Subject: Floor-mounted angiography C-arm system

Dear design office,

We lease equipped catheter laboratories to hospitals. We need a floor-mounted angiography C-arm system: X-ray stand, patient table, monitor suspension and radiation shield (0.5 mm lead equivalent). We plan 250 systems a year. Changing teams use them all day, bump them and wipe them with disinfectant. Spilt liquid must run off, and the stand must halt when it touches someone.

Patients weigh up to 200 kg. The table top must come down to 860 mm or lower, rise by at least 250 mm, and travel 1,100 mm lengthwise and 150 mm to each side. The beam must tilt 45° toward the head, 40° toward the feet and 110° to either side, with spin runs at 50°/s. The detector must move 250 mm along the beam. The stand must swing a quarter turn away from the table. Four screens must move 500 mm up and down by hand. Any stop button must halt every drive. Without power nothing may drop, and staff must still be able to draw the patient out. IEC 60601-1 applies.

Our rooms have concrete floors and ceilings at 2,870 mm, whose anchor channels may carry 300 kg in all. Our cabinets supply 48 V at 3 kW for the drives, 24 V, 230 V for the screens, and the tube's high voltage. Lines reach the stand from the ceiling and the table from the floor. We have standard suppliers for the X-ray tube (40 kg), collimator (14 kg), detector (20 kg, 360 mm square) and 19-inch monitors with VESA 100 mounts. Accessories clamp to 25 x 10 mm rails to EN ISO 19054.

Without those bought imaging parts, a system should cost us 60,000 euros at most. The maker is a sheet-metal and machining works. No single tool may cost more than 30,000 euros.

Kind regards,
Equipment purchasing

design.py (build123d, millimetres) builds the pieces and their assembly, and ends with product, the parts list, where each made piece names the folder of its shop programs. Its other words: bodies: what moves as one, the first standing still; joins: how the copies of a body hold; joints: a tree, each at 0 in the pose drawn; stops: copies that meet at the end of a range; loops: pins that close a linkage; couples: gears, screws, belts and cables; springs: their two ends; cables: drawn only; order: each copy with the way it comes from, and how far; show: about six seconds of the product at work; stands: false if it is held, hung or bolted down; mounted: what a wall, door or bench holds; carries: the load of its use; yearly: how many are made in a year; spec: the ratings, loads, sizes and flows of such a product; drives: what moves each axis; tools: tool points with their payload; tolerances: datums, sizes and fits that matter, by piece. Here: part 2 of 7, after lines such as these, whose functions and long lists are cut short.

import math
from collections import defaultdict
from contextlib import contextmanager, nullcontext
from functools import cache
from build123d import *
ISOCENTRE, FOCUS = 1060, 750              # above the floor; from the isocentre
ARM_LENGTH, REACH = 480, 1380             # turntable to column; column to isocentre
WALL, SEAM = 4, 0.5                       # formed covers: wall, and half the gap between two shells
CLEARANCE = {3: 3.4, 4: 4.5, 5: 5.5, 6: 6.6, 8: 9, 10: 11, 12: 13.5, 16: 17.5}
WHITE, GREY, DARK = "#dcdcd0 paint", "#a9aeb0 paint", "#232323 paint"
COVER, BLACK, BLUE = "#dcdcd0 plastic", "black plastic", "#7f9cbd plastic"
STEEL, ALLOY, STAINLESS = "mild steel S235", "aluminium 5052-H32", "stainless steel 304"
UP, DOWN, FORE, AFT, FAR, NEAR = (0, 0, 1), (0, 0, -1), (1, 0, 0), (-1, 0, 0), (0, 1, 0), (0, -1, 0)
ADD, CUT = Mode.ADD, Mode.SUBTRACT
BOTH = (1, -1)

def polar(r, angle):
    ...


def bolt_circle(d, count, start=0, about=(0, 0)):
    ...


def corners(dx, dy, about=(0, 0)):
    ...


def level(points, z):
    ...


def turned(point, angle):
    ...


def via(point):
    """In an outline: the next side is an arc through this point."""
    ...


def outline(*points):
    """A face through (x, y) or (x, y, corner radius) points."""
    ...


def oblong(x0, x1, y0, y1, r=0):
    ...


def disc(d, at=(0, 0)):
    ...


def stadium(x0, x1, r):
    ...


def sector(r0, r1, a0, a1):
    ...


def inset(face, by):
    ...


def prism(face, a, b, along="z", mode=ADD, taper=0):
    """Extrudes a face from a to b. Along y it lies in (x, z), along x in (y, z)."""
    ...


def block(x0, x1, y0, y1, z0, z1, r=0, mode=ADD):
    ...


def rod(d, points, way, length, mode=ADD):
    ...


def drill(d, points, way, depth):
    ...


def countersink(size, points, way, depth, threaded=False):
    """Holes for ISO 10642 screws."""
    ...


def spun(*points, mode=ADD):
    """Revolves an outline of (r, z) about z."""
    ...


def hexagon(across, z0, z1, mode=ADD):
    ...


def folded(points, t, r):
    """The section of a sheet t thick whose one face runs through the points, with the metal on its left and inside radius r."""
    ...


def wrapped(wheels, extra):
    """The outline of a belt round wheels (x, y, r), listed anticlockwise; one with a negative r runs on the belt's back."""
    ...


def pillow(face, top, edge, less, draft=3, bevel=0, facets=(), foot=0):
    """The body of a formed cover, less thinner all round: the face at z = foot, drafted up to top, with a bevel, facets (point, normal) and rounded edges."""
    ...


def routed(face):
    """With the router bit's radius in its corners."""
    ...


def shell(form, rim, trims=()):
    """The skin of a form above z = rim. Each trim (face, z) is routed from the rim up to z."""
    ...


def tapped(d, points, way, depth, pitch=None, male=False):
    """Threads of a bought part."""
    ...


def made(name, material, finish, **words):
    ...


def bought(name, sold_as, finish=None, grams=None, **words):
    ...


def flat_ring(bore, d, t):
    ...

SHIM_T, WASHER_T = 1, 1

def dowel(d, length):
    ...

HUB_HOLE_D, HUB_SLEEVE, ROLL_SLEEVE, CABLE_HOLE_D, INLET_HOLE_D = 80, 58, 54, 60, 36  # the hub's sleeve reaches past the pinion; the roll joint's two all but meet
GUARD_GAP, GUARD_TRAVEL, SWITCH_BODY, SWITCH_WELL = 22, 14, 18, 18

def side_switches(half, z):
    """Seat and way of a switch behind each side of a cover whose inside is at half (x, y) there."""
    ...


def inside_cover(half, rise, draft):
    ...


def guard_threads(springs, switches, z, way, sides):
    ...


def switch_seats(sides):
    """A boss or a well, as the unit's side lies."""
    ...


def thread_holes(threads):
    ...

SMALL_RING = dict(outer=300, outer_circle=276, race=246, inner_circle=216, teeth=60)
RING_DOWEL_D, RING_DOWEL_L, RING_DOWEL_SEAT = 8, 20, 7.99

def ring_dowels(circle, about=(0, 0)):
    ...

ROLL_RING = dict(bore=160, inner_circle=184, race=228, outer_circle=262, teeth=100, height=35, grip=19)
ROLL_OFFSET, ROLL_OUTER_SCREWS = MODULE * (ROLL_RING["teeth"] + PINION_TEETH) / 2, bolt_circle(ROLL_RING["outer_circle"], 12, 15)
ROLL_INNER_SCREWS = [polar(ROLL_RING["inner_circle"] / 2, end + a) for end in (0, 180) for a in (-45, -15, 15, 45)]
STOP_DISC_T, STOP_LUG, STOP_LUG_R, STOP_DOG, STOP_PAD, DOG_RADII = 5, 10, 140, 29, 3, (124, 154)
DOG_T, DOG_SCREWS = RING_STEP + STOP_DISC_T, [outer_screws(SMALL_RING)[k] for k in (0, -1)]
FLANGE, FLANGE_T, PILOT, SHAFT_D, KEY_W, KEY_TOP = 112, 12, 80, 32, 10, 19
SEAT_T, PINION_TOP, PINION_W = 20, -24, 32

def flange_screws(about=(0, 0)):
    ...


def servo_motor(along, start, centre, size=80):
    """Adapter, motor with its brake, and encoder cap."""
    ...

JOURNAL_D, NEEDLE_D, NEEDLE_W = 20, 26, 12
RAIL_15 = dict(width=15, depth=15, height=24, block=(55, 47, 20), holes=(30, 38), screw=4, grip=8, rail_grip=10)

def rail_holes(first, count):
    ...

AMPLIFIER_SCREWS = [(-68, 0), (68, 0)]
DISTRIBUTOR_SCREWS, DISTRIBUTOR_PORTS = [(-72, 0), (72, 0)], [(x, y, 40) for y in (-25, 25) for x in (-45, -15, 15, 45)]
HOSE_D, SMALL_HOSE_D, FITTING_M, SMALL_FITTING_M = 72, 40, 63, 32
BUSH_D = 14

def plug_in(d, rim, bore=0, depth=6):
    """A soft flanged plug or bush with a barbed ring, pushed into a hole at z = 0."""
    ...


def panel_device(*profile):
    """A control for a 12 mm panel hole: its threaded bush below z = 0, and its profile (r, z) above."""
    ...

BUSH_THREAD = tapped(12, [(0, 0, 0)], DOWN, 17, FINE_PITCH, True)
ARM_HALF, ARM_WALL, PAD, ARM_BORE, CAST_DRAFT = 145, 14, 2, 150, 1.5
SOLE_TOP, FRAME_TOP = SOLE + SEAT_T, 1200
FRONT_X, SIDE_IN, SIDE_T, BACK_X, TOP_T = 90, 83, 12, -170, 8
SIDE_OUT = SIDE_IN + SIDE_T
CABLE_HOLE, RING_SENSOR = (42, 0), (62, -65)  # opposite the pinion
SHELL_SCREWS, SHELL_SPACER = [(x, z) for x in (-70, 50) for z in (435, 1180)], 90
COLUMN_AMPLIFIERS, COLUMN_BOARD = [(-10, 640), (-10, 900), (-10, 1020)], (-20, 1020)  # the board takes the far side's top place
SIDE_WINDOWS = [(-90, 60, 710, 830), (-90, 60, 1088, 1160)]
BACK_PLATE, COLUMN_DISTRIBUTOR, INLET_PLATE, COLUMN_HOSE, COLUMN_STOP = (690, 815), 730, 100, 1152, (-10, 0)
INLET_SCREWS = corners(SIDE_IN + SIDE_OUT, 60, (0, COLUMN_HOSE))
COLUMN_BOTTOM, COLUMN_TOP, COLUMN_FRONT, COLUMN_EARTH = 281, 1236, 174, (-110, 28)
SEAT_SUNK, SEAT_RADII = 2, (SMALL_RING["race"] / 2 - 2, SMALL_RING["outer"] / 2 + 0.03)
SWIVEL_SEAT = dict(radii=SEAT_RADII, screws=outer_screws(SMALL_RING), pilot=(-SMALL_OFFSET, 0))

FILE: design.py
ROLL_SEAT = dict(radii=(ROLL_RING["bore"] / 2 - 2, ROLL_RING["race"] / 2 - 0.97), screws=ROLL_INNER_SCREWS, pilot=(-ROLL_OFFSET, 0))
# The roll pinion runs between the gearmotor's bearings and a needle bearing in a bridge, which takes over half of the teeth's force:
# 4.6 kN at the rated 650 N m, 6.9 on the brake and 11.4 at the peak. The bridge's padded ends are the roll's stops. Half angles.
BRIDGE_POSTS, BRIDGE_POST_D, BRIDGE_POST_L = corners(40, 136, (-ROLL_OFFSET - 5, 0)), 24, 35
BRIDGE_RADII, BRIDGE_ANGLE, ROLL_LUG, ROLL_LUG_R, ROLL_SENSOR = (155, 236), 30, 14, 165, (-90, 120)


def geared_seat(face, *openings, sizes=SWIVEL_SEAT):
    """A plate between a slewing ring and its gearmotor. The ring's seat, z = 0, its register and the motor's pilot bore are milled in one set-up after welding."""
    prism(face, -SEAT_SUNK, SEAT_T)
    drill(CLEARANCE[10], level(sizes["screws"], SEAT_T), DOWN, SEAT_T)
    drill(8, level(flange_screws(sizes["pilot"]), -SEAT_SUNK), UP, SEAT_SUNK + SEAT_T)
    for opening in (disc(PILOT, sizes["pilot"]), *openings):
        prism(opening, -SEAT_SUNK, SEAT_T, mode=CUT)
    inner, outer = sizes["radii"]
    spun((inner, -SEAT_SUNK), (outer, -SEAT_SUNK), (outer, 0), (inner, 0), mode=CUT)


@made("Sole plate", STEEL, DARK)
def make_sole_plate():
    with BuildPart() as p:
        geared_seat(disc(SMALL_RING["outer"] + 8), disc(HUB_HOLE_D, CABLE_HOLE), disc(12, RING_SENSOR))
    return p.part


@made("Front plate", STEEL, DARK)
def make_front_plate():  # x is upward from the roll axis
    foot, wide = SOLE_TOP - ISOCENTRE, SMALL_RING["outer"] / 2 + 4
    with BuildPart() as p:
        face = outline((foot, -SIDE_OUT), (-330, -SIDE_OUT, 60), (-110, -wide, 60), (0, -wide), via((wide, 0)), (0, wide), (-110, wide, 60), (-330, SIDE_OUT, 60), (foot, SIDE_OUT))
        geared_seat(face, disc(HUB_HOLE_D), disc(12, ROLL_SENSOR), *[disc(10, at) for at in BRIDGE_POSTS], sizes=ROLL_SEAT)
    return p.part


@made("Bridge post", "free-cutting steel 11SMnPb30", "zinc steel")
def make_bridge_post():
    return flat_ring(CLEARANCE[10], BRIDGE_POST_D, BRIDGE_POST_L)


@made("Pinion bridge", "structural steel S355", "zinc steel")
def make_pinion_bridge():  # it centres itself on the journal before its screws are drawn tight
    with BuildPart() as p:
        prism(sector(*BRIDGE_RADII, 180 - BRIDGE_ANGLE, 180 + BRIDGE_ANGLE), 0, NEEDLE_W)
        drill(NEEDLE_D, [(-ROLL_OFFSET, 0, 0)], UP, NEEDLE_W)
        drill(CLEARANCE[10], level(BRIDGE_POSTS, 0), UP, NEEDLE_W)
    return p.part


@bought("Needle bearing", f"drawn cup needle bearing HK {JOURNAL_D}{NEEDLE_W}, static rating 14 kN, greased", "steel", 14)
def make_needle_bearing():
    return flat_ring(JOURNAL_D + 0.04, NEEDLE_D + 0.04, NEEDLE_W)


@made("Roll pad", "rubber NBR", "black rubber")
def make_roll_pad():
    with BuildPart() as p:
        prism(sector(BRIDGE_RADII[0], BRIDGE_RADII[0] + 30, -STOP_PAD / 2, STOP_PAD / 2), 0, DOG_T)
    return p.part


@made("Side plate", STEEL, DARK)
def make_side_plate():  # drilled alike for both sides
    with BuildPart() as p:
        prism(outline((-105, SOLE_TOP), (FRONT_X, SOLE_TOP), (FRONT_X, FRAME_TOP), (BACK_X, FRAME_TOP), (BACK_X, 620, 100), (-105, 400, 100)), 0, SIDE_T)
        for window in SIDE_WINDOWS:
            block(*window, 0, SIDE_T, 16, CUT)
        drill(5, level(SHELL_SCREWS + [(x + u, z + v) for x, z in COLUMN_AMPLIFIERS for u, v in AMPLIFIER_SCREWS], 0), UP, SIDE_T)
        drill(3, level(corners(108, 78, COLUMN_BOARD), 0), UP, SIDE_T)
        drill(5, [(BACK_X, z, SIDE_T / 2) for _, z in INLET_SCREWS[:2]], FORE, 16)
    return p.part


@made("Back plate", STEEL, DARK)
def make_back_plate():
    with BuildPart() as p:
        block(-SIDE_IN - 4, SIDE_IN + 4, *[z - COLUMN_DISTRIBUTOR for z in BACK_PLATE], 0, TOP_T, 4)
        drill(5, level(DISTRIBUTOR_SCREWS, 0), UP, TOP_T)
    return p.part


@made("Inlet plate", STEEL, DARK)
def make_inlet_plate():
    with BuildPart() as p:
        block(-SIDE_OUT - 6, SIDE_OUT + 6, FRAME_TOP - INLET_PLATE, FRAME_TOP, 0, TOP_T, 4)
        drill(CLEARANCE[5], level(INLET_SCREWS, 0), UP, TOP_T)
        prism(disc(FITTING_M + 0.6, (0, COLUMN_HOSE)), 0, TOP_T, mode=CUT)
    return p.part


@made("Top plate", STEEL, DARK)
def make_top_plate():
    with BuildPart() as p:
        block(BACK_X, FRONT_X, -SIDE_IN - 4, SIDE_IN + 4, 0, TOP_T, 4)
        drill(12.5, [(*COLUMN_STOP, 0)], UP, TOP_T)
    return p.part


@bought("Column stop button", "emergency stop button, two break contacts, 24 V, with collar", COVER, 120, threads=BUSH_THREAD)
def make_column_stop():
    return panel_device((24, 0), (24, 58), (28, 58), (28, 84, 8))


# Rows of the column's shells: height, back, back chamfer, side and front chamfer, each from the column's axis.
COLUMN_SIDE = SIDE_OUT + SHELL_SPACER + WALL
VALLEY, RIDGE = (256, 262, COLUMN_SIDE, 228), (256, 268, COLUMN_SIDE + 11, 236)
COLUMN_ROWS = [(235, 200, 216, 162, 203), (380, 236, 252, COLUMN_SIDE, 228), (490, 248, 258, COLUMN_SIDE, 228), (600, *RIDGE), (710, *VALLEY), (820, *RIDGE), (930, *VALLEY), (1040, *RIDGE), (1150, *VALLEY), (1260, *VALLEY)]
COLUMN_NOTCHES = [((COLUMN_FRONT - 25, ISOCENTRE), FORE, SMALL_RING["race"] + 8), ((-235, COLUMN_HOSE), AFT, HOSE_D + 20), ((COLUMN_STOP[0], COLUMN_TOP - 25), FAR, 60)]


@cache
def column_form(less):
    """In side view: x toward the table, y up, z toward the viewer."""
    normals, corner, edge = (175, 128, 90, 42, 3), 20, 14

    def section(y, back, back_chamfer, side, front_chamfer):
        lines = [(-90, 30), *zip(normals, (back, back_chamfer, side, front_chamfer, COLUMN_FRONT))]
        points = []
        for (a, p), (b, q) in zip(lines, lines[1:] + lines[:1]):
            (c, s), (e, f) = polar(1, a), polar(1, b)
            points.append((((p - less) * f - (q - less) * s) / (c * f - e * s), ((q - less) * c - (p - less) * e) / (c * f - e * s), corner - less))
        return Plane.XZ.offset(-y).location * outline(*points).outer_wire()

    with BuildPart() as p:
        add(Solid.make_loft([section(*row) for row in COLUMN_ROWS], ruled=True))
        split(bisect_by=Plane((0, COLUMN_TOP, 0), z_dir=(0, 1, 0.05)).offset(-less), keep=Keep.BOTTOM)
        fillet(p.faces().sort_by(Axis.Y)[-1].edges(), edge - less)
        split(bisect_by=Plane((0, COLUMN_BOTTOM - 35, 0), z_dir=(0, -1, 0.05)).offset(-less), keep=Keep.BOTTOM)
    return p.part


@made("Column shell near", "ABS", COVER)
def make_column_shell_near():
    with BuildPart() as p:
        shell(column_form, SEAM)
        split(bisect_by=Plane((0, COLUMN_BOTTOM, 0), z_dir=FAR), keep=Keep.TOP)
        for point, way, d in COLUMN_NOTCHES:
            drill(d, [(*point, 0)], way, 40)
        drill(CLEARANCE[5], level(SHELL_SCREWS, COLUMN_SIDE), DOWN, WALL)
    return p.part


def mirrored(part):
    with BuildPart() as p:
        add(part.mirror(Plane.XY))
    return p.part


@made("Column shell far", "ABS", COVER)
def make_column_shell_far():
    return mirrored(make_column_shell_near())


SEAL_T, SEAL_PRESS = 1.5, 0.2  # the tape when free, which the second shell squeezes by a third; how far it is drawn into that shell


def seam_seal(name, make_shell, near):
    """Closes the stretch of the seam between two shells that passes the point."""
    @bought(name, f"self-adhesive closed-cell sealing tape {WALL} x {SEAL_T}, cut to length", "#c4c7c2 rubber", material="foam")
    def make_seal():
        with BuildPart() as p:
            extrude(min(make_shell().faces().filter_by(Plane.XY).group_by(Axis.Z)[0], key=lambda rim: rim.distance_to((*near, 0))), 2 * SEAM + SEAL_PRESS, dir=DOWN)
        return p.part
    return name


COLUMN_SEALS = [seam_seal(f"Column seal {where}", make_column_shell_near, near)
                for where, near in (("top front", (100, COLUMN_TOP)), ("top back", (-150, COLUMN_TOP)), ("front", (COLUMN_FRONT, 600)), ("back", (-VALLEY[0], 600)))]


# ================================================================ stand: carrier (side view, about the isocentre)
ROLL_DISC_D, ROLL_DISC_T = 286, 11.5
ROLL_FACE = FRONT_X + SEAT_T + ROLL_RING["height"] + ROLL_DISC_T - REACH
CARRIER_BACK, CARRIER_HALF, CARRIER_WALL, CHEEK_T = -1180, 80, 24, 15
ROLL_FLANGE_D, ROLL_FLANGE_T, ROLL_BORE, HUB_CORE = SMALL_RING["race"] - 2, CARRIER_BACK - ROLL_FACE, HUB_HOLE_D, 100
DOWEL_D, DOWEL_L, DOWEL_PLAY, ROLL_DOWELS = 10, 75, 0.02, [(0, -62), (0, 62)]
ROLL_SCREWS = corners(130, 110) + [(85, 0), (-85, 0)]
C_IN, C_OUT, C_HALF, C_FROM, C_TO = 870, 996, 75, 110, 261
TRACK_IN, TRACK_OUT, TRACK_FLOOR, WIRE_Z, WIRE_D = 918, 968, 57, 67, 6
TRACK_MID = (TRACK_IN + TRACK_OUT) / 2
BELT_T, BELT_W, BELT_Z, BELT_PITCH, BELT_TOOTH = 4.5, 25, 59, 10, (5, 7.3, 2.5)  # AT10: a tooth's tip, root and height
DRIVE_ANGLE, DRIVE_R, DRIVE_SEAT, IDLER_ANGLE, IDLER_D, PULLEY_D, PULLEY_TEETH = 202, 1095, 1150, 4.6, 80, 93.6, 30
DRIVE_SCREWS, DRIVE_GRIP, BELT_WINDOW, ORBITAL_HOLE = corners(80, 60), 24, 112, (-1115, -95, 0)
ROLLER_ROOT = 18
ROLLERS = [polar(TRACK_IN + WIRE_D / 2 + ROLLER_ROOT + 0.03, a) for a in (175.5, 193.7, 208.5)] + [polar(TRACK_OUT - WIRE_D / 2 - ROLLER_ROOT - 0.03, a) for a in (178.3, 190.3, 205.7)]
IDLER_R = C_OUT + 2 * BELT_T + IDLER_D / 2 + 0.1
IDLERS = [polar(IDLER_R, DRIVE_ANGLE + s * IDLER_ANGLE) for s in BOTH]
# Each idler turns on an eccentric, drawn at mid-throw. A key in the stud's end, outside the cheek, draws each belt to 1 kN by itself: two idlers take up 17 mm, and a pitch is 10.
ECCENTRIC, ECCENTRIC_HEADINGS = 3, [DRIVE_ANGLE - s * 45 for s in BOTH]
IDLER_STUDS = [(x - polar(ECCENTRIC, a)[0], y - polar(ECCENTRIC, a)[1]) for (x, y), a in zip(IDLERS, ECCENTRIC_HEADINGS)]
CHEEK_SCREWS = [(-1165, 105), (-1165, -105), (-1090, 122), polar(1022, 175), polar(1022, 185.5), polar(1095, 186.3), turned((1161.5, -130), DRIVE_ANGLE), turned((1163, 100), DRIVE_ANGLE), polar(1040, 210.2)]
CHEEK_IN = 914
CHEEK_ENDS = [(polar(CHEEK_IN, 173.3), (CARRIER_BACK, 135)), (polar(CHEEK_IN, 210.8), polar(1190, 210.8))]  # each from its inner corner to its outer
TRACK_GUARD_T, TRACK_GUARD_GAP, TRACK_GUARD_HALF, TRACK_GUARD_TOP, TRACK_GUARD_SCREWS = 8, 1.5, 30, 10.5, [(-10, 0), (10, 0)]
CARRIER_SCREWS, CARRIER_SPACER = [polar(985, 174.8), polar(945, 186), polar(990, 209.2), polar(1130, 208.5)], 40
CARRIER_SIDE, CARRIER_HOSE = CARRIER_HALF + CHEEK_T + CARRIER_SPACER + WALL, polar(1090, 179)
# The hose's elbows sit in steel plates that stand on the cheeks. Each far cover has an open notch for its plate, and lifts off with the harness in place.
PLATE_GAP, PLATE_CORNER, CARRIER_LIP = 1, 9.5, 48
CARRIER_PLATE, CARRIER_PLATE_SCREWS = (-1195, -1012, -75, 75), [(-1170, 56), (-1170, -56), (-1028, 58), (-1026, -58)]
CRANIAL, CAUDAL, SENSOR_R, SENSOR_ANGLE = 55, 45, 982, 183
C_SENSOR, C_FLAGS = polar(SENSOR_R, SENSOR_ANGLE), {1: polar(SENSOR_R, SENSOR_ANGLE - CRANIAL), -1: polar(SENSOR_R, SENSOR_ANGLE + CAUDAL)}  # a steel screw head in each flank marks an end


@made("Roll flange", "aluminium 7075-T6", "aluminium")
def make_roll_flange():
    t, r, bore = ROLL_FLANGE_T, ROLL_FLANGE_D / 2, ROLL_BORE / 2
    with BuildPart() as p:
        spun((bore + 1, 0), (r - 1, 0), (r, 1), (r, t - 1), (r - 1, t), (bore + 1, t), (bore, t - 1), (bore, 1))
        drill(DOWEL_D + DOWEL_PLAY, level(ROLL_DOWELS, t), DOWN, t)
        drill(CLEARANCE[12], level(ROLL_SCREWS, 0), UP, t)
    return p.part


def roll_disc_blank(t):
    with BuildPart() as p:
        prism(disc(ROLL_DISC_D), 0, t)
        prism(sector(100, ROLL_LUG_R, -ROLL_LUG, ROLL_LUG), 0, t)
        prism(disc(ROLL_BORE + 4), 0, t, mode=CUT)
    return p.part


@made("Roll disc", "structural steel S355", "zinc steel")
def make_roll_disc():  # ground on both faces; it carries the toothed ring, and the lug that meets the stops
    with BuildPart() as p:
        add(roll_disc_blank(ROLL_DISC_T))
        drill(DOWEL_D + DOWEL_PLAY, level(ROLL_DOWELS, 0), UP, ROLL_DISC_T)
        drill(10, level(ROLL_OUTER_SCREWS, 0), UP, ROLL_DISC_T)
        drill(RING_DOWEL_SEAT, level(ring_dowels(ROLL_RING["outer_circle"]), 0), UP, ROLL_DISC_T)
        countersink(12, level(ROLL_SCREWS, 0), UP, ROLL_DISC_T)
    return p.part


make_dowel_pin = bought("Dowel pin", f"ISO2338 {DOWEL_D}x{DOWEL_L}")(lambda: dowel(DOWEL_D, DOWEL_L))


def drive_point(radial, along):
    return turned((radial, along), DRIVE_ANGLE)


def drive_screw_heads():
    return [(*drive_point(DRIVE_SEAT + DRIVE_GRIP, y), z) for y, z in DRIVE_SCREWS]


@cache
def carrier_casting():
    """A frame round the hub, and a spine that carries the orbital drive."""
    back, top, inner, end = CARRIER_BACK + PAD, 135, C_OUT + 14, 210.8
    frame = outline((back, top, 8), (back, -200, 60), (*polar(1190, end), 8), (*polar(inner, end), 6), (*polar(inner, end - 1.3), 6), (*drive_point(DRIVE_SEAT + PAD, 151), 12),
                    (*drive_point(DRIVE_SEAT + PAD, -245), 20), (-1150, -131, 12), (*polar(inner, 187), 8), via(polar(inner, 180)), (*polar(inner, 172.6), 8))
    window = outline((-1152, top - CARRIER_WALL, 12), (-1152, -109, 12), (*polar(inner + CARRIER_WALL, 185.6), 12), via(polar(inner + CARRIER_WALL, 180)), (*polar(inner + CARRIER_WALL, 174), 12))
    shrink = CARRIER_HALF * math.tan(math.radians(CAST_DRAFT))
    with BuildPart() as p:
        for side in BOTH:
            prism(frame, 0, side * (CARRIER_HALF + PAD), taper=CAST_DRAFT)
        for side in BOTH:
            prism(inset(window, -shrink), side * (CARRIER_HALF + PAD), -side, mode=CUT, taper=CAST_DRAFT)
        for side in BOTH:  # stock of the hub's and the drive's seats
            prism(oblong(CARRIER_BACK - 4, CARRIER_BACK + 14, -124, 124), 0, side * (CARRIER_HALF + PAD), taper=CAST_DRAFT)
            prism(Rot(0, 0, DRIVE_ANGLE) * oblong(DRIVE_SEAT - 4, DRIVE_SEAT + 14, -60, 60), 0, side * (CARRIER_HALF + PAD), taper=CAST_DRAFT)
    return p.part


@made("Carrier body", "aluminium A356", "aluminium")
def make_carrier_body():
    with BuildPart() as p:
        add(carrier_casting())
        block(CARRIER_BACK, -850, -700, 200, -CARRIER_HALF, CARRIER_HALF, mode=Mode.INTERSECT)
        prism(Rot(0, 0, DRIVE_ANGLE) * oblong(DRIVE_SEAT - 10, DRIVE_SEAT, -70, 70), -CARRIER_HALF, CARRIER_HALF, mode=CUT)
        drill(HUB_CORE, [(CARRIER_BACK, 0, 0)], FORE, 40)
        drill(DOWEL_D, [(CARRIER_BACK, y, z) for y, z in ROLL_DOWELS], FORE, 40)
        drill(12, [(CARRIER_BACK, y, z) for y, z in ROLL_SCREWS], FORE, 34)
        drill(20, [ORBITAL_HOLE], NEAR, 50)
        countersink(8, drive_screw_heads(), (*polar(-1, DRIVE_ANGLE), 0), DRIVE_GRIP + 1)
        for side in BOTH:
            drill(8, level(CHEEK_SCREWS, side * CARRIER_HALF), (0, 0, -side), 22)
    return p.part

def track_guard_seats(z, side=1):
    """On both end faces of a cheek, over the middle of the track: z out of the face, y away from the C's flank."""
    ways = [(Vector(outer) - Vector(inner)).normalized() for inner, outer in CHEEK_ENDS]
    return [Plane(Vector(*inner, z) + way * (TRACK_MID - CHEEK_IN), x_dir=way * end * side, z_dir=way.cross(Vector(UP)) * end) for (inner, _), way, end in zip(CHEEK_ENDS, ways, BOTH)]


@made("Carrier cheek", "aluminium 6061-T6", "aluminium")
def make_carrier_cheek():  # drilled alike for both sides
    (top_in, top_out), (low_in, low_out) = CHEEK_ENDS
    with BuildPart() as p:
        prism(outline((*top_out, 10), (CARRIER_BACK, -200, 60), (*low_out, 10), (*low_in, 10), via(polar(CHEEK_IN, 192)), (*top_in, 10)), 0, CHEEK_T)
        prism(disc(CABLE_HOLE_D, CARRIER_HOSE), 0, CHEEK_T, mode=CUT)
        prism(disc(BELT_WINDOW, polar(DRIVE_R, DRIVE_ANGLE)), 0, CHEEK_T, mode=CUT)  # pulley and belt are changed through it
        drill(SMALL_STUD[0] + 0.1, level(ROLLERS + IDLER_STUDS, 0), UP, CHEEK_T)
        drill(CLEARANCE[8], level(CHEEK_SCREWS, 0), UP, CHEEK_T)
        drill(5, level(CARRIER_SCREWS + CARRIER_PLATE_SCREWS, 0), UP, CHEEK_T)
        drill(12, [(*C_SENSOR, 0)], UP, CHEEK_T)
        for face in track_guard_seats(CHEEK_T / 2):
            drill(6, [face.from_local_coords(at) for at in TRACK_GUARD_SCREWS], -face.z_dir, 14)
    return p.part


@made("Track guard", "aluminium 6061-T6", "aluminium")
def make_track_guard():
    """Closes the track ahead of the rollers, and is the stop that the C's buffers meet."""
    nose = (TRACK_OUT - TRACK_IN - WIRE_D) / 2 - TRACK_GUARD_GAP
    tip, shoulder = (z + TRACK_GUARD_GAP - CARRIER_HALF - CHEEK_T / 2 for z in (TRACK_FLOOR + STRIP_T, C_HALF))
    half = [(nose, tip, 2), (nose, shoulder, 2), (TRACK_GUARD_HALF, shoulder, 2), (TRACK_GUARD_HALF, TRACK_GUARD_TOP, 4)]
    with BuildPart() as p:
        prism(outline(*half, *[(-x, y, r) for x, y, r in half[::-1]]), 0, TRACK_GUARD_T)
        countersink(6, level(TRACK_GUARD_SCREWS, TRACK_GUARD_T), DOWN, TRACK_GUARD_T)
    return p.part


SMALL_STUD, LARGE_STUD = (16, 38), (20, 35)  # thread and length


def stud_roller(*profile, stud, shoulder=0):
    """A roller on its stud: the wall at z = 0, the stud above and its profile (r, z) below."""
    d, length = stud
    with BuildPart() as p:
        spun((0, length), (d / 2, length), (d / 2, shoulder), (profile[0][0], shoulder), *profile, (0, profile[-1][1]))
    return p.part


SMALL_STUD_THREAD = tapped(SMALL_STUD[0], [(0, 0, SMALL_STUD[1])], DOWN, 27, male=True)


@bought("Guide roller", "grooved needle track roller bearing 40 x 14 for 6 mm wire, static rating 14 kN, on eccentric stud M16", "steel", 190, threads=SMALL_STUD_THREAD)
def make_guide_roller():  # takes 3.3 kN at most, with the C rolled level
    z = WIRE_Z - CARRIER_HALF
    return stud_roller((11, z + 6.5), (20, z + 6.5), (20, z + 2.87), via((ROLLER_ROOT, z)), (20, z - 2.87), (20, z - 7), stud=SMALL_STUD, shoulder=-SHIM_T)


@bought("Belt idler", f"tension roller bearing {IDLER_D} x 27, {ECCENTRIC} eccentric to its stud M16 with hexagon socket", "steel", 520, threads=SMALL_STUD_THREAD)
def make_belt_idler():
    z, half, (d, length) = BELT_Z - CARRIER_HALF, BELT_W / 2 + 1, SMALL_STUD
    with BuildPart() as p:
        spun((0, length), (d / 2, length), (d / 2, 0), (15, 0), (15, z), (0, z))
        prism(disc(IDLER_D, (ECCENTRIC, 0)), z - half, z + half)
        hexagon(8, length, length - 8, CUT)
    return p.part


ORBITAL_MOTOR = "bevel servo gearmotor 48 V 750 W, 3000 rpm, 45:1, 95 N m at the two shaft ends, spring brake 145 N m at the shaft, absolute encoder"
ORBITAL_SOLE, ORBITAL_SHAFT_D, ORBITAL_KEY_W, ORBITAL_KEY_TOP = DRIVE_SEAT - DRIVE_R, 25, 8, 15.5
ORBITAL_FOOT, ORBITAL_PLUG = [(ORBITAL_SOLE, y, z) for y, z in DRIVE_SCREWS], (0, -234, 0)


@bought("Orbital gearmotor", ORBITAL_MOTOR, DARK, 8500, threads=tapped(8, ORBITAL_FOOT, AFT, 18))
def make_orbital_gearmotor():
    with BuildPart() as p:
        block(-55, ORBITAL_SOLE, -55, 55, -44, 44, 6)
        servo_motor("y", -55, (0, 0))
        rod(22, [ORBITAL_PLUG], FAR, 14)
        spun((0, -44), (15.03, -44), (15.03, -5), (18.1, -5), (18.1, 5), (15.03, 5), (15.03, 44), (0, 44), mode=CUT)
        drill(8, ORBITAL_FOOT, AFT, 18)
    return p.part


@bought("Orbital shaft", ORBITAL_MOTOR, "steel", 800)
def make_orbital_shaft():
    a, b, r = BELT_Z - BELT_W / 2 - 1.2, BELT_Z + BELT_W / 2, ORBITAL_SHAFT_D / 2 + 0.02
    half = [(18, 4.95), (15, 4.95), (15, a), (r, a), (r, b - 1), (r - 0.5, b), (0, b)]
    with BuildPart() as p:
        spun(*half, *[(x, -z) for x, z in half[::-1]])
        for side in BOTH:
            block(10, ORBITAL_KEY_TOP, -ORBITAL_KEY_W / 2 + 0.02, ORBITAL_KEY_W / 2 - 0.02, side * (a + 1), side * (b - 1))
    return p.part


def toothed_pulley(d, teeth, width, bore, groove, flange=0):
    prism(disc(d), -width / 2, width / 2)
    with PolarLocations(d / 2, teeth):
        Box(groove, groove, width, mode=CUT)
    for side in BOTH * bool(flange):
        prism(disc(d + 2 * flange), side * width / 2, side * (width / 2 + 1))
    prism(disc(bore), -width, width, mode=CUT)


@bought("Drive pulley", f"flanged toothed pulley AT10, {PULLEY_TEETH} teeth, {BELT_W} wide, bore {ORBITAL_SHAFT_D} with keyway", "aluminium", 420)
def make_drive_pulley():
    with BuildPart() as p:
        toothed_pulley(PULLEY_D, PULLEY_TEETH, BELT_W + 0.4, ORBITAL_SHAFT_D, 5, 6)
        block(0, ORBITAL_KEY_TOP + 0.3, -ORBITAL_KEY_W / 2, ORBITAL_KEY_W / 2, -BELT_W, BELT_W, mode=CUT)
    return p.part


# Omega drive: each of the two belts is anchored at both tips of the C and lies on its back, teeth inward. In the carrier it lifts off,
# passes under an idler, wraps 16 teeth of the pulley and returns under the second idler. Twelve teeth bear 2.1 kN a belt.
# The loop travels along the belt, so one belt is drawn as two pieces: its run on the C, and its loop in the carrier
ORBITAL_BELT = f"toothed belt AT10 x {BELT_W}, open-ended, 3500 long, high-flex steel cords"


@bought("Belt loop", ORBITAL_BELT, "black rubber", 50, material="rubber")
def make_belt_loop():  # its teeth are left out
    idlers = [(*at, -IDLER_D / 2 - BELT_T - 0.02) for at in IDLERS]
    pulley = polar(DRIVE_R, DRIVE_ANGLE)
    wheels = [(0, 0, C_OUT), idlers[1], (*pulley, PULLEY_D / 2 - BELT_TOOTH[2]), idlers[0]]
    with BuildPart() as p:
        prism(wrapped(wheels, BELT_T), -BELT_W / 2, BELT_W / 2)
        for inside in (disc(2 * (C_OUT + BELT_T + 0.02)), wrapped(wheels, 0), disc(PULLEY_D + 0.04, pulley)):
            prism(inside, -BELT_W, BELT_W, mode=CUT)
    return p.part


@cache
def carrier_form(less):
    face = outline(polar(1212, 172), (-1200, -200, 330), polar(1228, 212), polar(898, 212), via(polar(898, 192)), polar(898, 172))
    return pillow(face, CARRIER_SIDE, 12, less, 2.5)


def carrier_trims(far=False):
    notch = routed(inset(oblong(CARRIER_PLATE[0] - 50, *CARRIER_PLATE[1:]), -PLATE_GAP))
    return [(sector(880, C_OUT + 9, 170, 214), C_HALF + 3)] + [(notch, CARRIER_SIDE + 1)] * far


@made("Carrier hose plate", STEEL, WHITE)
def make_carrier_hose_plate():
    """Its lip closes the cover's notch down to the roll flange."""
    x0, x1, y0, y1 = CARRIER_PLATE
    with BuildPart() as p:
        prism(folded([(x0, CARRIER_LIP), (x0, 0), (x1, 0)], WALL, WALL), y0, y1, "y")
        prism(oblong(x0 - 50, x1, y0, y1, PLATE_CORNER), 0, CARRIER_LIP, mode=Mode.INTERSECT)
        drill(CARRIER_NOTCHES[0][2], [(x0, 0, CARRIER_SIDE)], FORE, WALL)
        drill(CLEARANCE[5], level(CARRIER_PLATE_SCREWS, 0), UP, WALL)
        drill(FITTING_M + 0.6, [(*CARRIER_HOSE, 0)], UP, WALL)
    return p.part


CARRIER_NOTCHES, CARRIER_CAP = [((-1180, 0), AFT, SMALL_RING["race"] + 6)], polar(1055, 177.5)
make_cover_cap = bought("Cover cap", f"barbed blanking cap, {BUSH_D} mm hole", "#1f7a62 plastic", 2, material="TPE")(lambda: plug_in(BUSH_D, 22))


def carrier_cover(far):
    with BuildPart() as p:
        shell(carrier_form, SEAM, carrier_trims(far))
        for point, way, d in CARRIER_NOTCHES:
            drill(d, [(*point, 0)], way, 40)
        drill(CLEARANCE[5], level(CARRIER_SCREWS, CARRIER_SIDE), DOWN, WALL)
        if not far:
            drill(BUSH_D, [(*CARRIER_CAP, CARRIER_SIDE)], DOWN, WALL)
    return p.part


@made("Carrier cover near", "ABS", COVER)
def make_carrier_cover_near():
    return carrier_cover(False)


@made("Carrier cover far", "ABS", COVER)
def make_carrier_cover_far():
    return mirrored(carrier_cover(True))


# ================================================================ stand: the C (side view, beam along y)
C_MID = (C_IN + C_OUT) / 2
C_PORTS = [(r, s * z) for r, z in ((980, 57), (897, 54)) for s in BOTH]  # tapped in both end faces
C_STOPS, STRIP_T = [polar(TRACK_MID, a) for a in (116.6, 259)], 2
END_T, CRADLE_T = 20, 8
END_DOWELS, END_DOWEL_D, END_DOWEL_L, END_DOWEL_SEAT = [(908, s * 64) for s in BOTH], 6, 24, 5.99  # locate the detector's end
make_end_dowel = bought("End dowel", f"ISO2338 {END_DOWEL_D}x{END_DOWEL_L}")(lambda: dowel(END_DOWEL_D, END_DOWEL_L))
ANCHOR_TEETH, ANCHOR_BASE, ANCHOR_HALF, CLAMP_SCREWS, CLAMP_T, CLAMP_WASHER = 6, 3, BELT_Z + 14, (-36, 0, 36), 6, 1.6
ANCHOR_L, ANCHOR_LIP = ANCHOR_TEETH * BELT_PITCH, END_T / 2
CLAMP_SEAT, BELT_CAP, BELT_CAP_SCREWS = ANCHOR_BASE + BELT_TOOTH[2] + CLAMP_WASHER, (-86, 86, -44, 144), [(side * 20, 20) for side in BOTH]
TIP_ANGLE, TIP_R = 280, 110
TIP_CENTRE = polar(C_OUT - TIP_R, TIP_ANGLE)
TIP_X, TIP_CLAMP = TIP_CENTRE[0] + TIP_R, -820
HORN_T, HORN_RIB, HORN_LUG_T = 6, 26, 10
HORN_FROM, HORN_SCREWS = C_TO + math.degrees(math.asin(CRADLE_T / (C_OUT - HORN_T))), [polar(C_OUT - HORN_T - HORN_RIB / 2, C_TO + a) for a in (2, 5)]
# The belts' anchors, on the end block and on the horn: x across, y toward the belt's end, z outward.
BELT_ANCHORS = [Rot(0, 0, C_FROM) * Plane((C_OUT, -ANCHOR_LIP, 0), x_dir=UP, z_dir=FORE).location, Plane((TIP_X, TIP_CLAMP, 0), x_dir=DOWN, z_dir=FORE).location]


def on_tip(angle, out=0):
    x, y = polar(TIP_R + out, angle)
    return TIP_CENTRE[0] + x, TIP_CENTRE[1] + y


def round_tip(inner, outer, start, end):
    """A band along the C's back from the angle start, and round the tube's end up to y = end."""
    line = lambda t: [polar(C_OUT + t, start), via(polar(C_OUT + t, (start + TIP_ANGLE) / 2)), on_tip(TIP_ANGLE, t), via(on_tip(320, t)), on_tip(360, t), (TIP_X + t, end)]
    return outline(*line(inner), *line(outer)[::-1])


def c_section(stock=0):
    """The hollow extrusion, as (radius, across): a track in each flank, and in each of its walls a bed for a race wire, which is milled after bending."""
    seat = WIRE_D / 2 + 0.1 - stock
    out, down = polar(seat, 45)
    flank = [(C_OUT, C_HALF, 3), (TRACK_OUT + seat, C_HALF), (TRACK_OUT + seat, WIRE_Z), via((TRACK_OUT + out, WIRE_Z - down)), (TRACK_OUT, WIRE_Z - seat), (TRACK_OUT, TRACK_FLOOR),
             (TRACK_IN, TRACK_FLOOR), (TRACK_IN, WIRE_Z - seat), via((TRACK_IN - out, WIRE_Z - down)), (TRACK_IN - seat, WIRE_Z), (TRACK_IN - seat, C_HALF), (C_IN, C_HALF, 34)]
    other = [via((p["via"][0], -p["via"][1])) if isinstance(p, dict) else (p[0], -p[1], *p[2:]) for p in flank[::-1]]
    return Face(outline(*flank, *other).outer_wire(), [oblong(C_IN + 10, C_OUT - 10, -45, 45, 16).outer_wire()])


def bent_round(face, a0, a1):
    revolve(Rot(0, 0, a0) * Plane.XZ.location * face, Axis.Z, a1 - a0)


@made("C body", "aluminium 6063-T6", WHITE)
def make_c_body():
    with BuildPart() as p:
        bent_round(c_section(), C_FROM, C_TO)
        for angle, inward in ((C_FROM, 90), (C_TO, -90)):
            drill(10, [(*polar(r, angle), z) for r, z in C_PORTS], (*polar(1, angle + inward), 0), 30)
        drill(END_DOWEL_SEAT, [(*polar(r, C_FROM), z) for r, z in END_DOWELS], (*polar(1, C_FROM + 90), 0), END_DOWEL_L / 2 + 4)
        for side in BOTH:
            drill(8, level(C_STOPS, side * TRACK_FLOOR), (0, 0, -side), 13)
            countersink(6, [(*C_FLAGS[side], side * C_HALF)], (0, 0, -side), 14, True)
    return p.part


def race_wire(radius):
    with BuildPart() as p:
        bent_round(disc(WIRE_D, (radius, 0)), C_FROM + 0.1, C_TO - 0.1)
    return p.part


@made("Inner race wire", "spring steel", "steel")
def make_inner_race_wire():
    return race_wire(TRACK_IN)


@made("Outer race wire", "spring steel", "steel")
def make_outer_race_wire():
    return race_wire(TRACK_OUT)


@made("Track strip", "ABS", BLUE)
def make_track_strip():
    with BuildPart() as p:
        prism(sector(TRACK_IN + 1, TRACK_OUT - 1, C_FROM + 1, C_TO - 1), 0, STRIP_T)
        drill(21, level(C_STOPS, 0), UP, STRIP_T)
    return p.part


TRACK_BUFFER_H = 15


@bought("Track buffer", "stop pin 20 x 15 with steel core and foot, rubber cap and stud M8 x 12", "grey rubber", 25, threads=tapped(8, [(0, 0, 0)], DOWN, 12, male=True))
def make_track_buffer():
    with BuildPart() as p:
        spun((0, -12), (4, -12), (4, 0), (10, 0), (10, TRACK_BUFFER_H, 2), (0, TRACK_BUFFER_H))
    return p.part


def belt_teeth(play=0):
    """The AT10 teeth that lie in an anchor, in its (y, z)."""
    tip, root, high = BELT_TOOTH
    return [Pos((k + 0.5) * BELT_PITCH - ANCHOR_L / 2, ANCHOR_BASE) * outline((-tip / 2 - play, 0), (tip / 2 + play, 0), (root / 2 + play, high), (-root / 2 - play, high)) for k in range(ANCHOR_TEETH)]


def anchor_section():
    half, top = ANCHOR_L / 2, ANCHOR_BASE + BELT_TOOTH[2]
    return (outline((-half, 0), (ANCHOR_LIP, 0), (ANCHOR_LIP, -5), (ANCHOR_LIP + 6, -5), (ANCHOR_LIP + 6, 0), (half, 0), (half, top), (-half, top)) - belt_teeth(0.05)).face()


@bought("Orbital belt", ORBITAL_BELT, "black rubber", 510, material="rubber")
def make_orbital_belt():  # only the teeth in the anchors are drawn
    def line(t):
        first, last = ([tuple((anchor * Pos(0, y * ANCHOR_L / 2, ANCHOR_BASE + t)).position)[:2] for y in BOTH] for anchor in BELT_ANCHORS)
        return [*first, polar(C_OUT + t, C_FROM + 6), via(polar(C_OUT + t, 200)), on_tip(TIP_ANGLE, t), via(on_tip(320, t)), on_tip(353, t), *last[::-1]]

    lands = oblong(-ANCHOR_L / 2, ANCHOR_L / 2 + 1, 0, ANCHOR_BASE + BELT_TOOTH[2]) - belt_teeth()
    with BuildPart() as p:
        prism(outline(*line(0), *line(BELT_T)[::-1]), -BELT_W / 2, BELT_W / 2)
        for anchor in BELT_ANCHORS:
            extrude(anchor * Plane.YZ.location * lands.face(), BELT_W, both=True, mode=CUT)
    return p.part


@made("Belt anchor", "aluminium 6063-T6", "aluminium")
def make_belt_anchor():
    """Takes six teeth of each belt, and hooks behind its seat."""
    with BuildPart() as p:
        prism(anchor_section(), -ANCHOR_HALF, ANCHOR_HALF, "x")
        drill(CLEARANCE[6], [(x, 0, 0) for x in CLAMP_SCREWS], UP, ANCHOR_BASE + BELT_TOOTH[2])
    return p.part


@made("Belt clamp", STEEL, WHITE)
def make_belt_clamp():
    """Seats on three washers, and squeezes the belts' backs by 0.4."""
    with BuildPart() as p:
        block(-ANCHOR_HALF, ANCHOR_HALF, -ANCHOR_L / 2, ANCHOR_L / 2, 0, CLAMP_T, 4)
        countersink(6, [(x, 0, CLAMP_T) for x in CLAMP_SCREWS], DOWN, CLAMP_T)
        drill(4, level(BELT_CAP_SCREWS, 0), UP, CLAMP_T)
    return p.part


@cache
def belt_cap_form(less):
    return pillow(oblong(*BELT_CAP), CLAMP_SEAT + CLAMP_T + WALL, 8, less, 5)


def belt_cap_trims():
    return [(oblong(-ANCHOR_HALF - 2, ANCHOR_HALF + 2, BELT_CAP[2] - 20, BELT_CAP[2] + 25), 8.5)]


@made("Belt cap", "ABS", COVER)
def make_belt_cap():
    """Hides the belts' clamp at the tube's end; the belts run in under its rim."""
    with BuildPart() as p:
        shell(belt_cap_form, SEAM, belt_cap_trims())
        countersink(4, level(BELT_CAP_SCREWS, CLAMP_SEAT + CLAMP_T + WALL), DOWN, WALL)
    return p.part


make_clamp_washer = bought("Clamp washer", "large washer ISO 7093, 6.4 x 18 x 1.6", "zinc steel", 3)(lambda: flat_ring(6.4, 18, CLAMP_WASHER))


@made("Belt horn", STEEL, WHITE)
def make_belt_horn():
    """Carries the belts on round the tube's end, and butts on the cradle."""
    with BuildPart() as p:
        prism(round_tip(-HORN_T, 0, HORN_FROM, TIP_CLAMP + ANCHOR_LIP), -C_HALF, C_HALF)
        drill(6, [(TIP_X, TIP_CLAMP, z) for z in CLAMP_SCREWS], AFT, HORN_T)
    return p.part


@made("Horn rib", STEEL, WHITE)
def make_horn_rib():
    with BuildPart() as p:
        prism(round_tip(-HORN_T - HORN_RIB, -HORN_T, C_TO + 1, TIP_CLAMP - 15), -HORN_T / 2, HORN_T / 2)
        drill(CLEARANCE[8], level(HORN_SCREWS, -HORN_T / 2), UP, HORN_T)
    return p.part


@made("Horn lug", STEEL, "zinc steel")
def make_horn_lug():  # in the cradle's side view
    low, high = HORN_T + 1 - C_OUT, HORN_T + HORN_RIB - C_OUT
    with BuildPart() as p:
        prism(outline((CRADLE_T, low), (100, low + 5.5, 5), (100, high + 5.5, 5), (CRADLE_T, high)), 0, HORN_LUG_T)
        drill(8, [(*turned(at, 270 - C_TO), 0) for at in HORN_SCREWS], UP, HORN_LUG_T)
    return p.part


# ---- tube end
TUBE_Y, TUBE_D, TUBE_FROM, TUBE_TO, TUBE_PADS = -FOCUS - 35, 190, -104, 225, 100
PORT_Y, PORT_D, COLLAR_Y = -664, 100, -677
TUBE_SCREWS, TUBE_PAD, TUBE_SHIM_T = corners(110, 50, (-10, TUBE_Y)), (-78, 58, TUBE_Y - 38, TUBE_Y + 38), 2
TUBE_SEAT = TUBE_PADS - TUBE_SHIM_T
TUBE_COVER_SCREWS, TUBE_SPACER = [(-95, -815), (20, -790)], 70
TUBE_SIDE, TUBE_BULGE, TUBE_TOP = 128, TUBE_PADS + CRADLE_T + TUBE_SPACER + WALL, -668
TUBE_PORTS = {"flow": (-50, -898, 20), "anode drive": (-50, -898, 0), "return": (-50, -898, -20)}
COLLAR_SCREWS = [(*polar(1, a)[:1], 0, polar(1, a)[1]) for a in (45, 135, 225, 315)]


# The cradle's back lies on the C's end face: x is along the C's tangent there, y toward the isocentre.
CRADLE_FROM, CRADLE_TO = -930, -740


@made("Cradle back", STEEL, "zinc steel")
def make_cradle_back():
    half = [(C_HALF - 3, 0.5 - C_OUT, 3), (C_HALF - 3, CRADLE_FROM, 6), (TUBE_PADS, CRADLE_FROM), (TUBE_PADS, CRADLE_TO)]
    with BuildPart() as p:
        prism(outline(*half, *[(-x, *rest) for x, *rest in half[::-1]]), 0, CRADLE_T)
        drill(CLEARANCE[10], [(z, -r, 0) for r, z in C_PORTS], UP, CRADLE_T)
        drill(CABLE_HOLE_D, [(0, -C_MID, 0)], UP, CRADLE_T)
    return p.part


@made("Cradle cheek", STEEL, "zinc steel")
def make_cradle_cheek():
    local = lambda point: turned(point, 270 - C_TO)
    with BuildPart() as p:
        prism(outline((0, CRADLE_FROM + 14), (40, CRADLE_FROM + 14, 10), (200, -830, 15), (200, CRADLE_TO, 15), (0, CRADLE_TO)), 0, CRADLE_T)
        drill(CLEARANCE[8], level(map(local, TUBE_SCREWS), 0), UP, CRADLE_T)
        drill(5, level(map(local, TUBE_COVER_SCREWS), 0), UP, CRADLE_T)
    return p.part


@made("Tube shim", STAINLESS, "stainless steel")
def make_tube_shim():  # 0.5 to 4 thick: slid in over the loose screws, it fills what the welded cradle leaves and sets the beam on the isocentre
    with BuildPart() as p:
        block(*TUBE_PAD, 0, TUBE_SHIM_T, 4)
        for x, y in TUBE_SCREWS[::2]:
            prism(Pos(x, y) * Rot(0, 0, 270) * stadium(0, 80, CLEARANCE[8] / 2), 0, TUBE_SHIM_T, mode=CUT)
    return p.part


TUBE_THREADS = [t for s in BOTH for t in tapped(8, level(TUBE_SCREWS, s * TUBE_SEAT), (0, 0, -s), 16)] + \
    [t for way in COLLAR_SCREWS for t in tapped(6, [Vector(0, COLLAR_Y, 0) + Vector(way) * PORT_D / 2], -Vector(way), 14)]


@bought("X-ray tube", "X-ray tube assembly 125 kV, rotating anode, lead-lined oil-cooled housing with hose couplings and thermal switch", "#b9b7a8 paint", 40000, threads=TUBE_THREADS)
def make_xray_tube():
    with BuildPart() as p:
        rod(TUBE_D, [(TUBE_FROM, TUBE_Y, 0)], FORE, TUBE_TO - TUBE_FROM)
        fillet(p.edges().filter_by(GeomType.CIRCLE), 20)
        block(*TUBE_PAD, -TUBE_SEAT, TUBE_SEAT, 8)
        rod(PORT_D, [(0, TUBE_Y, 0)], FAR, PORT_Y - TUBE_Y)
        rod(PORT_D + 24, [(0, TUBE_Y, 0)], FAR, COLLAR_Y - 11 - TUBE_Y)
        rod(60, [(150, TUBE_Y - 20, -150)], UP, 300)  # high-voltage receptacles
        x, y, _ = TUBE_PORTS["flow"]
        block(x, x + 40, y - 12, TUBE_Y, -32, 32)
        thread_holes(TUBE_THREADS)
    return p.part


@cache
def tube_form(less, relief=0):
    """relief: taken off the forming tool round the bulge, where the sheet bridges the crease."""
    face = outline((-520, -742), (-500, -830), polar(C_OUT, 250), via(polar(C_OUT, 265)), on_tip(TIP_ANGLE), via(on_tip(320)), on_tip(360), (TIP_X, TUBE_TOP), (-215, TUBE_TOP))
    with BuildPart() as p:
        add(pillow(face, TUBE_SIDE, 14, less, 1.5, 30, [((-200, 0, TUBE_SIDE), (-0.17, 0, 1))]))
        add(pillow(oblong(-200 + relief, 245 - relief, -882 + relief, -722 - relief), TUBE_BULGE, 50, less, 8, foot=84))
    return p.part


def tube_trims():
    return [(routed(sector(893, 1020, 225, 260)), TUBE_BULGE + 1), (sector(C_IN - 3, 1020, 225, C_TO + 0.6), C_HALF + 2),
            (round_tip(-24, 20, C_TO - 1, TIP_CLAMP + ANCHOR_L / 2 + 1), C_HALF + 2), (oblong(-72, 72, TUBE_TOP - 20, TUBE_TOP + 15), 72)]


@made("Tube cover near", "ABS", COVER)
def make_tube_cover_near():
    with BuildPart() as p:
        shell(tube_form, SEAM, tube_trims())
        drill(CLEARANCE[5], level(TUBE_COVER_SCREWS, TUBE_BULGE), DOWN, WALL)
    return p.part


@made("Tube cover far", "ABS", COVER)
def make_tube_cover_far():
    return mirrored(make_tube_cover_near())


TUBE_SEALS = [seam_seal(f"Tube seal {where}", make_tube_cover_near, (x, TUBE_TOP)) for where, x in (("inner", -150), ("outer", 150))]

# Collimator and detector stand along their own z, the beam, with z = 0 at the isocentre.
COLLIMATOR_TOP, COLLIMATOR_SCREWS, COLLIMATOR_SWITCHES = -468, corners(184, 164), corners(140, 164)
COLLIMATOR_HALF, COLLIMATOR_COVER, COLLIMATOR_DRAFT, COLLIMATOR_SIDE_Z = (115, 105), (156, 146), 3, -524
COLLIMATOR_SIDES = side_switches([inside_cover(half, COLLIMATOR_SIDE_Z - PORT_Y, COLLIMATOR_DRAFT) for half in COLLIMATOR_COVER], COLLIMATOR_SIDE_Z)
COLLIMATOR_FACE, COLLIMATOR_RIM = COLLIMATOR_TOP - WALL - GUARD_GAP, TUBE_TOP + GUARD_TRAVEL + 1
COLLIMATOR_THREADS = guard_threads(COLLIMATOR_SCREWS, COLLIMATOR_SWITCHES, COLLIMATOR_FACE, DOWN, COLLIMATOR_SIDES)


@bought("Collimator", "motorised X-ray collimator 24 V with copper filters, and lead blades that turn with the detector", "#2c2c2e paint", 14000, threads=COLLIMATOR_THREADS)
def make_collimator():
    w, h = COLLIMATOR_HALF
    with BuildPart() as p:
        block(-w, w, -h, h, PORT_Y + 2, COLLIMATOR_FACE, 14)
        switch_seats(COLLIMATOR_SIDES)
        spun((PORT_D / 2 + 0.03, COLLAR_Y - 11), (62, COLLAR_Y - 11), (62, PORT_Y + 2), (PORT_D / 2 + 0.03, PORT_Y + 2))
        block(-60, 60, -60, 60, COLLIMATOR_FACE - 2, COLLIMATOR_FACE, 10, CUT)
        thread_holes(COLLIMATOR_THREADS)
        for x, _, y in COLLAR_SCREWS:
            drill(CLEARANCE[6], [(0, 0, COLLAR_Y)], (x, y, 0), 63)
            drill(11, [(60 * x, 60 * y, COLLAR_Y)], (x, y, 0), 5)
    return p.part


@cache
def collimator_form(less):
    w, h = COLLIMATOR_COVER
    return pillow(oblong(-w, w, -h, h, 46), COLLIMATOR_TOP, 12, less, COLLIMATOR_DRAFT, 20, foot=PORT_Y)


@made("Collimator cover", "ABS", COVER)
def make_collimator_cover():
    with BuildPart() as p:
        shell(collimator_form, COLLIMATOR_RIM)
        drill(CLEARANCE[4], level(COLLIMATOR_SCREWS, COLLIMATOR_TOP), DOWN, WALL)
    return p.part


# ---- detector end
BRACKET_X, BRACKET_T, BRACKET_FROM, BRACKET_TO = -160, 8, 596, 1004
LIFT_DOWN, LIFT_UP = 200, 100
LIFT_RAILS, LIFT_BLOCKS = 40, (628, 685)
SCREW_X, MOTOR_X, DRIVE_PLATE, SUPPORT_H, NUT_Y, NUT_H, SCREW_LEAD = -212, -289, 604, 30, 842, 40, 5
DRIVE_PLATE_TOP = DRIVE_PLATE + 8
LIFT_PULLEYS = ((42, 65.7), (14, 21.1))  # teeth and diameter
LIFT_COVER_SCREWS, LIFT_SPACER = [(-215, 630), (-215, 950)], 30
LIFT_PLATE_EDGE, LIFT_PLATE_SCREWS = [(-350, 884), (-338, 770), (-342, 668), (-292, 638), (-245, 656)], [(-184, 866), (-184, 674), (-312, 752)]
LIFT_SIDE, LIFT_HOSE, LIFT_SMALL_HOSE, LIFT_SENSOR = C_HALF + BRACKET_T + LIFT_SPACER + WALL, (-255, 830), (-285, 700), (SCREW_X, 740)
SLIDE_X, SLIDE_HALF, SLIDE_T, SLIDE_FROM, SLIDE_TO = BRACKET_X + RAIL_15["height"], 62, 6, 480, 915
LIFT_SENSOR_TIP, SENSOR_GAP, LIFT_EARTH = 56, 2, (-262, 925)
SLIDE_RAIL, SLIDE_RAIL_HOLES = 420, rail_holes(-180, 7)
SLIDE_RAIL_Y = SLIDE_TO - SLIDE_RAIL / 2
SLIDE_COVER_SCREWS, SLIDE_SPACER = [(-108, 740), (30, 505)], 30
SLIDE_SIDE, SLIDE_HOSE = SLIDE_HALF + SLIDE_SPACER + WALL, (-70, 590)
DETECTOR_FACE, DETECTOR_SEAM, DETECTOR_BACK, DETECTOR_NECK, DETECTOR_SIZE = 330, 385, 462, SLIDE_FROM - 8, 414
NECK_SCREWS, DETECTOR_SCREWS, GUARD_SCREWS, GUARD_SWITCHES, BACK_SWITCHES = corners(70, 70), corners(270, 270), corners(324, 324), corners(270, 334), corners(270, 180)
PANEL_FRONT, PANEL_BACK, PANEL_HALF, DETECTOR_PLATE_T = DETECTOR_FACE + WALL + GUARD_GAP, 419, 180, 6
TURN_FLANGE, TURN_BORE, TURN_SCREWS, TURN_PLUG, PLATE_SCREWS = PANEL_BACK + DETECTOR_PLATE_T, 24, bolt_circle(70, 6), (0, -46, SLIDE_FROM + 6), corners(160, 160)


@made("End block", STEEL, WHITE)
def make_end_block():  # x is the C's radius; the lift's cheeks are clamped on its edges and welded there
    with BuildPart() as p:
        block(C_IN + 8, C_OUT, -C_HALF, C_HALF, 0, END_T, 4)
        prism(disc(CABLE_HOLE_D, (C_MID, 0)), 0, END_T, mode=CUT)
        drill(CLEARANCE[10], level(C_PORTS, 0), UP, END_T)
        drill(6, [(C_OUT, z, END_T / 2) for z in CLAMP_SCREWS], AFT, 15)
        drill(END_DOWEL_D + DOWEL_PLAY, level(END_DOWELS, 0), UP, END_T)
    return p.part

@made("Lift web", STEEL, WHITE)
def make_lift_web():
    with BuildPart() as p:
        block(-C_HALF, C_HALF, BRACKET_FROM, BRACKET_TO, 0, BRACKET_T)
        block(-14, 14, DRIVE_PLATE_TOP + SUPPORT_H - 8, BRACKET_TO + 10, 0, BRACKET_T, 4, CUT)
        for r, z in C_PORTS:  # for the key, in line with the end block's screws
            x, y = polar(r, C_FROM)
            y += (BRACKET_X - BRACKET_T / 2 - x) * math.tan(math.radians(C_FROM - 90))
            prism(Pos(z, y) * Rot(0, 0, 90) * stadium(-3, 3, 9), 0, BRACKET_T, mode=CUT)
        drill(4, [(z, y, 0) for at in LIFT_BLOCKS for side in BOTH for y, z in corners(*RAIL_15["holes"], (at, side * LIFT_RAILS))], UP, BRACKET_T)
    return p.part


@made("Lift cheek", STEEL, WHITE)
def make_lift_cheek():  # cut alike for both sides
    with BuildPart() as p:
        prism(outline((BRACKET_X, BRACKET_FROM), (BRACKET_X, BRACKET_TO), (-230, BRACKET_TO, 10), (*turned((985, -5), C_FROM), 6), (*turned((885, -5), C_FROM), 6), (-330, 760, 20), (-330, 640, 20), (-290, BRACKET_FROM, 10)), 0, BRACKET_T)
        drill(5, level(LIFT_COVER_SCREWS + LIFT_PLATE_SCREWS, 0), UP, BRACKET_T)
        drill(56, [(*LIFT_HOSE, 0)], UP, BRACKET_T)
        drill(24, [(*LIFT_SMALL_HOSE, 0)], UP, BRACKET_T)
        drill(12, [(*LIFT_SENSOR, 0)], UP, BRACKET_T)
        drill(5, [(SCREW_X + x, BRACKET_TO, BRACKET_T / 2) for x, y in BRAKE_PLATE_SCREWS if y > 0], NEAR, 13)
    return p.part


LIFT_MOTOR_SCREWS, SUPPORT_SCREWS, NUT_SCREWS = corners(48, 48), [(0, 26), (0, -26)], corners(27, 27)


@made("Drive plate", STEEL, WHITE)
def make_drive_plate():
    with BuildPart() as p:
        block(-327, BRACKET_X - 22, -C_HALF, C_HALF, 0, DRIVE_PLATE_TOP - DRIVE_PLATE, 3)
        drill(30, [(MOTOR_X, 0, 0), (SCREW_X, 0, 0)], UP, 8)
        drill(7, level(corners(48, 48, (MOTOR_X, 0)), 0), UP, 8)  # the motor shifts 1 each way to tension the belt
        drill(6, [(SCREW_X + x, y, 0) for x, y in SUPPORT_SCREWS], UP, 8)
    return p.part


LIFT_MOTOR = "servo motor 48 V 150 W, 0.48 N m, 3300 rpm, spring brake 0.6 N m, absolute encoder"
BALL_SCREW = "ball screw 16 x 5 with flanged nut and fixed bearing unit FK12"
PULLEY_Z, LIFT_PLUG = DRIVE_PLATE - DRIVE_PLATE_TOP - 14, (0, 0, 125)
# A screw and a washer in each shaft's end draw its keyed pulley against a shoulder.
PULLEY_HALF, END_WASHER_T, SCREW_END, SCREW_SQUARE = 7, 1.5, NUT_Y + NUT_H + LIFT_UP + 6, 8
SHAFT_END = PULLEY_Z - PULLEY_HALF + 0.5
END_THREAD = tapped(3, [(0, 0, SHAFT_END)], UP, 9)
make_end_washer = bought("End washer", f"washer 3.2 x 14 x {END_WASHER_T}", "zinc steel", 2)(lambda: flat_ring(3.2, 14, END_WASHER_T))


@bought("Lift motor", LIFT_MOTOR, DARK, 1300, threads=tapped(5, level(LIFT_MOTOR_SCREWS, 0), UP, 12))
def make_lift_motor():
    with BuildPart() as p:
        block(-30, 30, -30, 30, 0, 95, 5)
        rod(50, [(0, 0, 95)], UP, 18)
        rod(16, [LIFT_PLUG], DOWN, 12)
        spun((0, 0), (6.03, 0), (6.03, 14), (18.5, 14), (18.5, 66), (0, 66), mode=CUT)
        drill(5, level(LIFT_MOTOR_SCREWS, 0), UP, 12)
    return p.part


def small_key(r, z0, z1, mode=ADD):
    """A DIN 6885 key on a shaft of radius r, or its keyway."""
    half, play = r / 3 // 0.5 * 0.5, 0.02 if mode == CUT else 0
    block(0, r + 0.8 * half + 10 * play, -half - play, half + play, z0, z1, mode=mode)


@bought("Lift rotor", LIFT_MOTOR, "steel", 300, threads=END_THREAD)
def make_lift_rotor():
    with BuildPart() as p:
        spun((0, SHAFT_END), (3.99, SHAFT_END), (3.99, PULLEY_Z + PULLEY_HALF), (6, PULLEY_Z + PULLEY_HALF), (6, 14.05), (18, 14.05), (18, 65.95), (0, 65.95))
        small_key(4, PULLEY_Z - 5, PULLEY_Z + 5)
        thread_holes(END_THREAD)
    return p.part


@bought("Screw support", BALL_SCREW, "blackened steel", 380)
def make_screw_support():
    with BuildPart() as p:
        block(-22, 22, -34, 34, 0, 10, 8)
        rod(38, [(0, 0, 0)], UP, SUPPORT_H)
        spun((0, 0), (6.02, 0), (6.02, 10), (14.1, 10), (14.1, 24), (6.02, 24), (6.02, SUPPORT_H), (0, SUPPORT_H), mode=CUT)
        drill(CLEARANCE[6], level(SUPPORT_SCREWS, 0), UP, 10)
    return p.part


@bought("Ball screw", BALL_SCREW, "steel", 600, threads=END_THREAD)
def make_ball_screw():
    end, half = SCREW_END - DRIVE_PLATE_TOP, SCREW_SQUARE / 2 - 0.02
    with BuildPart() as p:
        spun((0, SHAFT_END), (4.99, SHAFT_END), (4.99, PULLEY_Z + PULLEY_HALF), (6, PULLEY_Z + PULLEY_HALF), (6, 10.03), (14, 10.03), (14, 23.97), (6, 23.97), (6, SUPPORT_H + 1), (8, SUPPORT_H + 1),
             (8, end - 6), (12, end - 6), (12, end), (0, end))
        block(-half, half, -half, half, end, end + 12, 1)
        small_key(5, PULLEY_Z - 5, PULLEY_Z + 5)
        thread_holes(END_THREAD)
    return p.part


@bought("Ball nut", BALL_SCREW, "steel", 220)
def make_ball_nut():
    with BuildPart() as p:
        spun((8.03, 0), (14, 0), (14, NUT_H - 10), (24, NUT_H - 10), (24, NUT_H), (8.03, NUT_H))
        drill(CLEARANCE[4], level(NUT_SCREWS, 0), UP, NUT_H)
    return p.part


# A second brake and encoder sit on the screw itself. The slide's weight turns the screw with 0.3 N m; if the belt fails,
# the two encoders differ, and the amplifier lets both brakes close. z = 0 is the brake's seat.
SCREW_BRAKE = "spring-applied brake 24 V 7 W, 1.3 N m, square hub 8, with magnetic encoder"
BRAKE_H, BRAKE_SCREWS, SCREW_BRAKE_PLUG = BRACKET_TO - SCREW_END - 1, bolt_circle(48, 3), (-28, 0, -8)
BRAKE_THREADS = tapped(4, level(BRAKE_SCREWS, 0), DOWN, 8)
BRAKE_PLATE_T, BRAKE_PLATE_SCREWS = 6, corners(34, 2 * C_HALF + BRACKET_T, (14, 0))
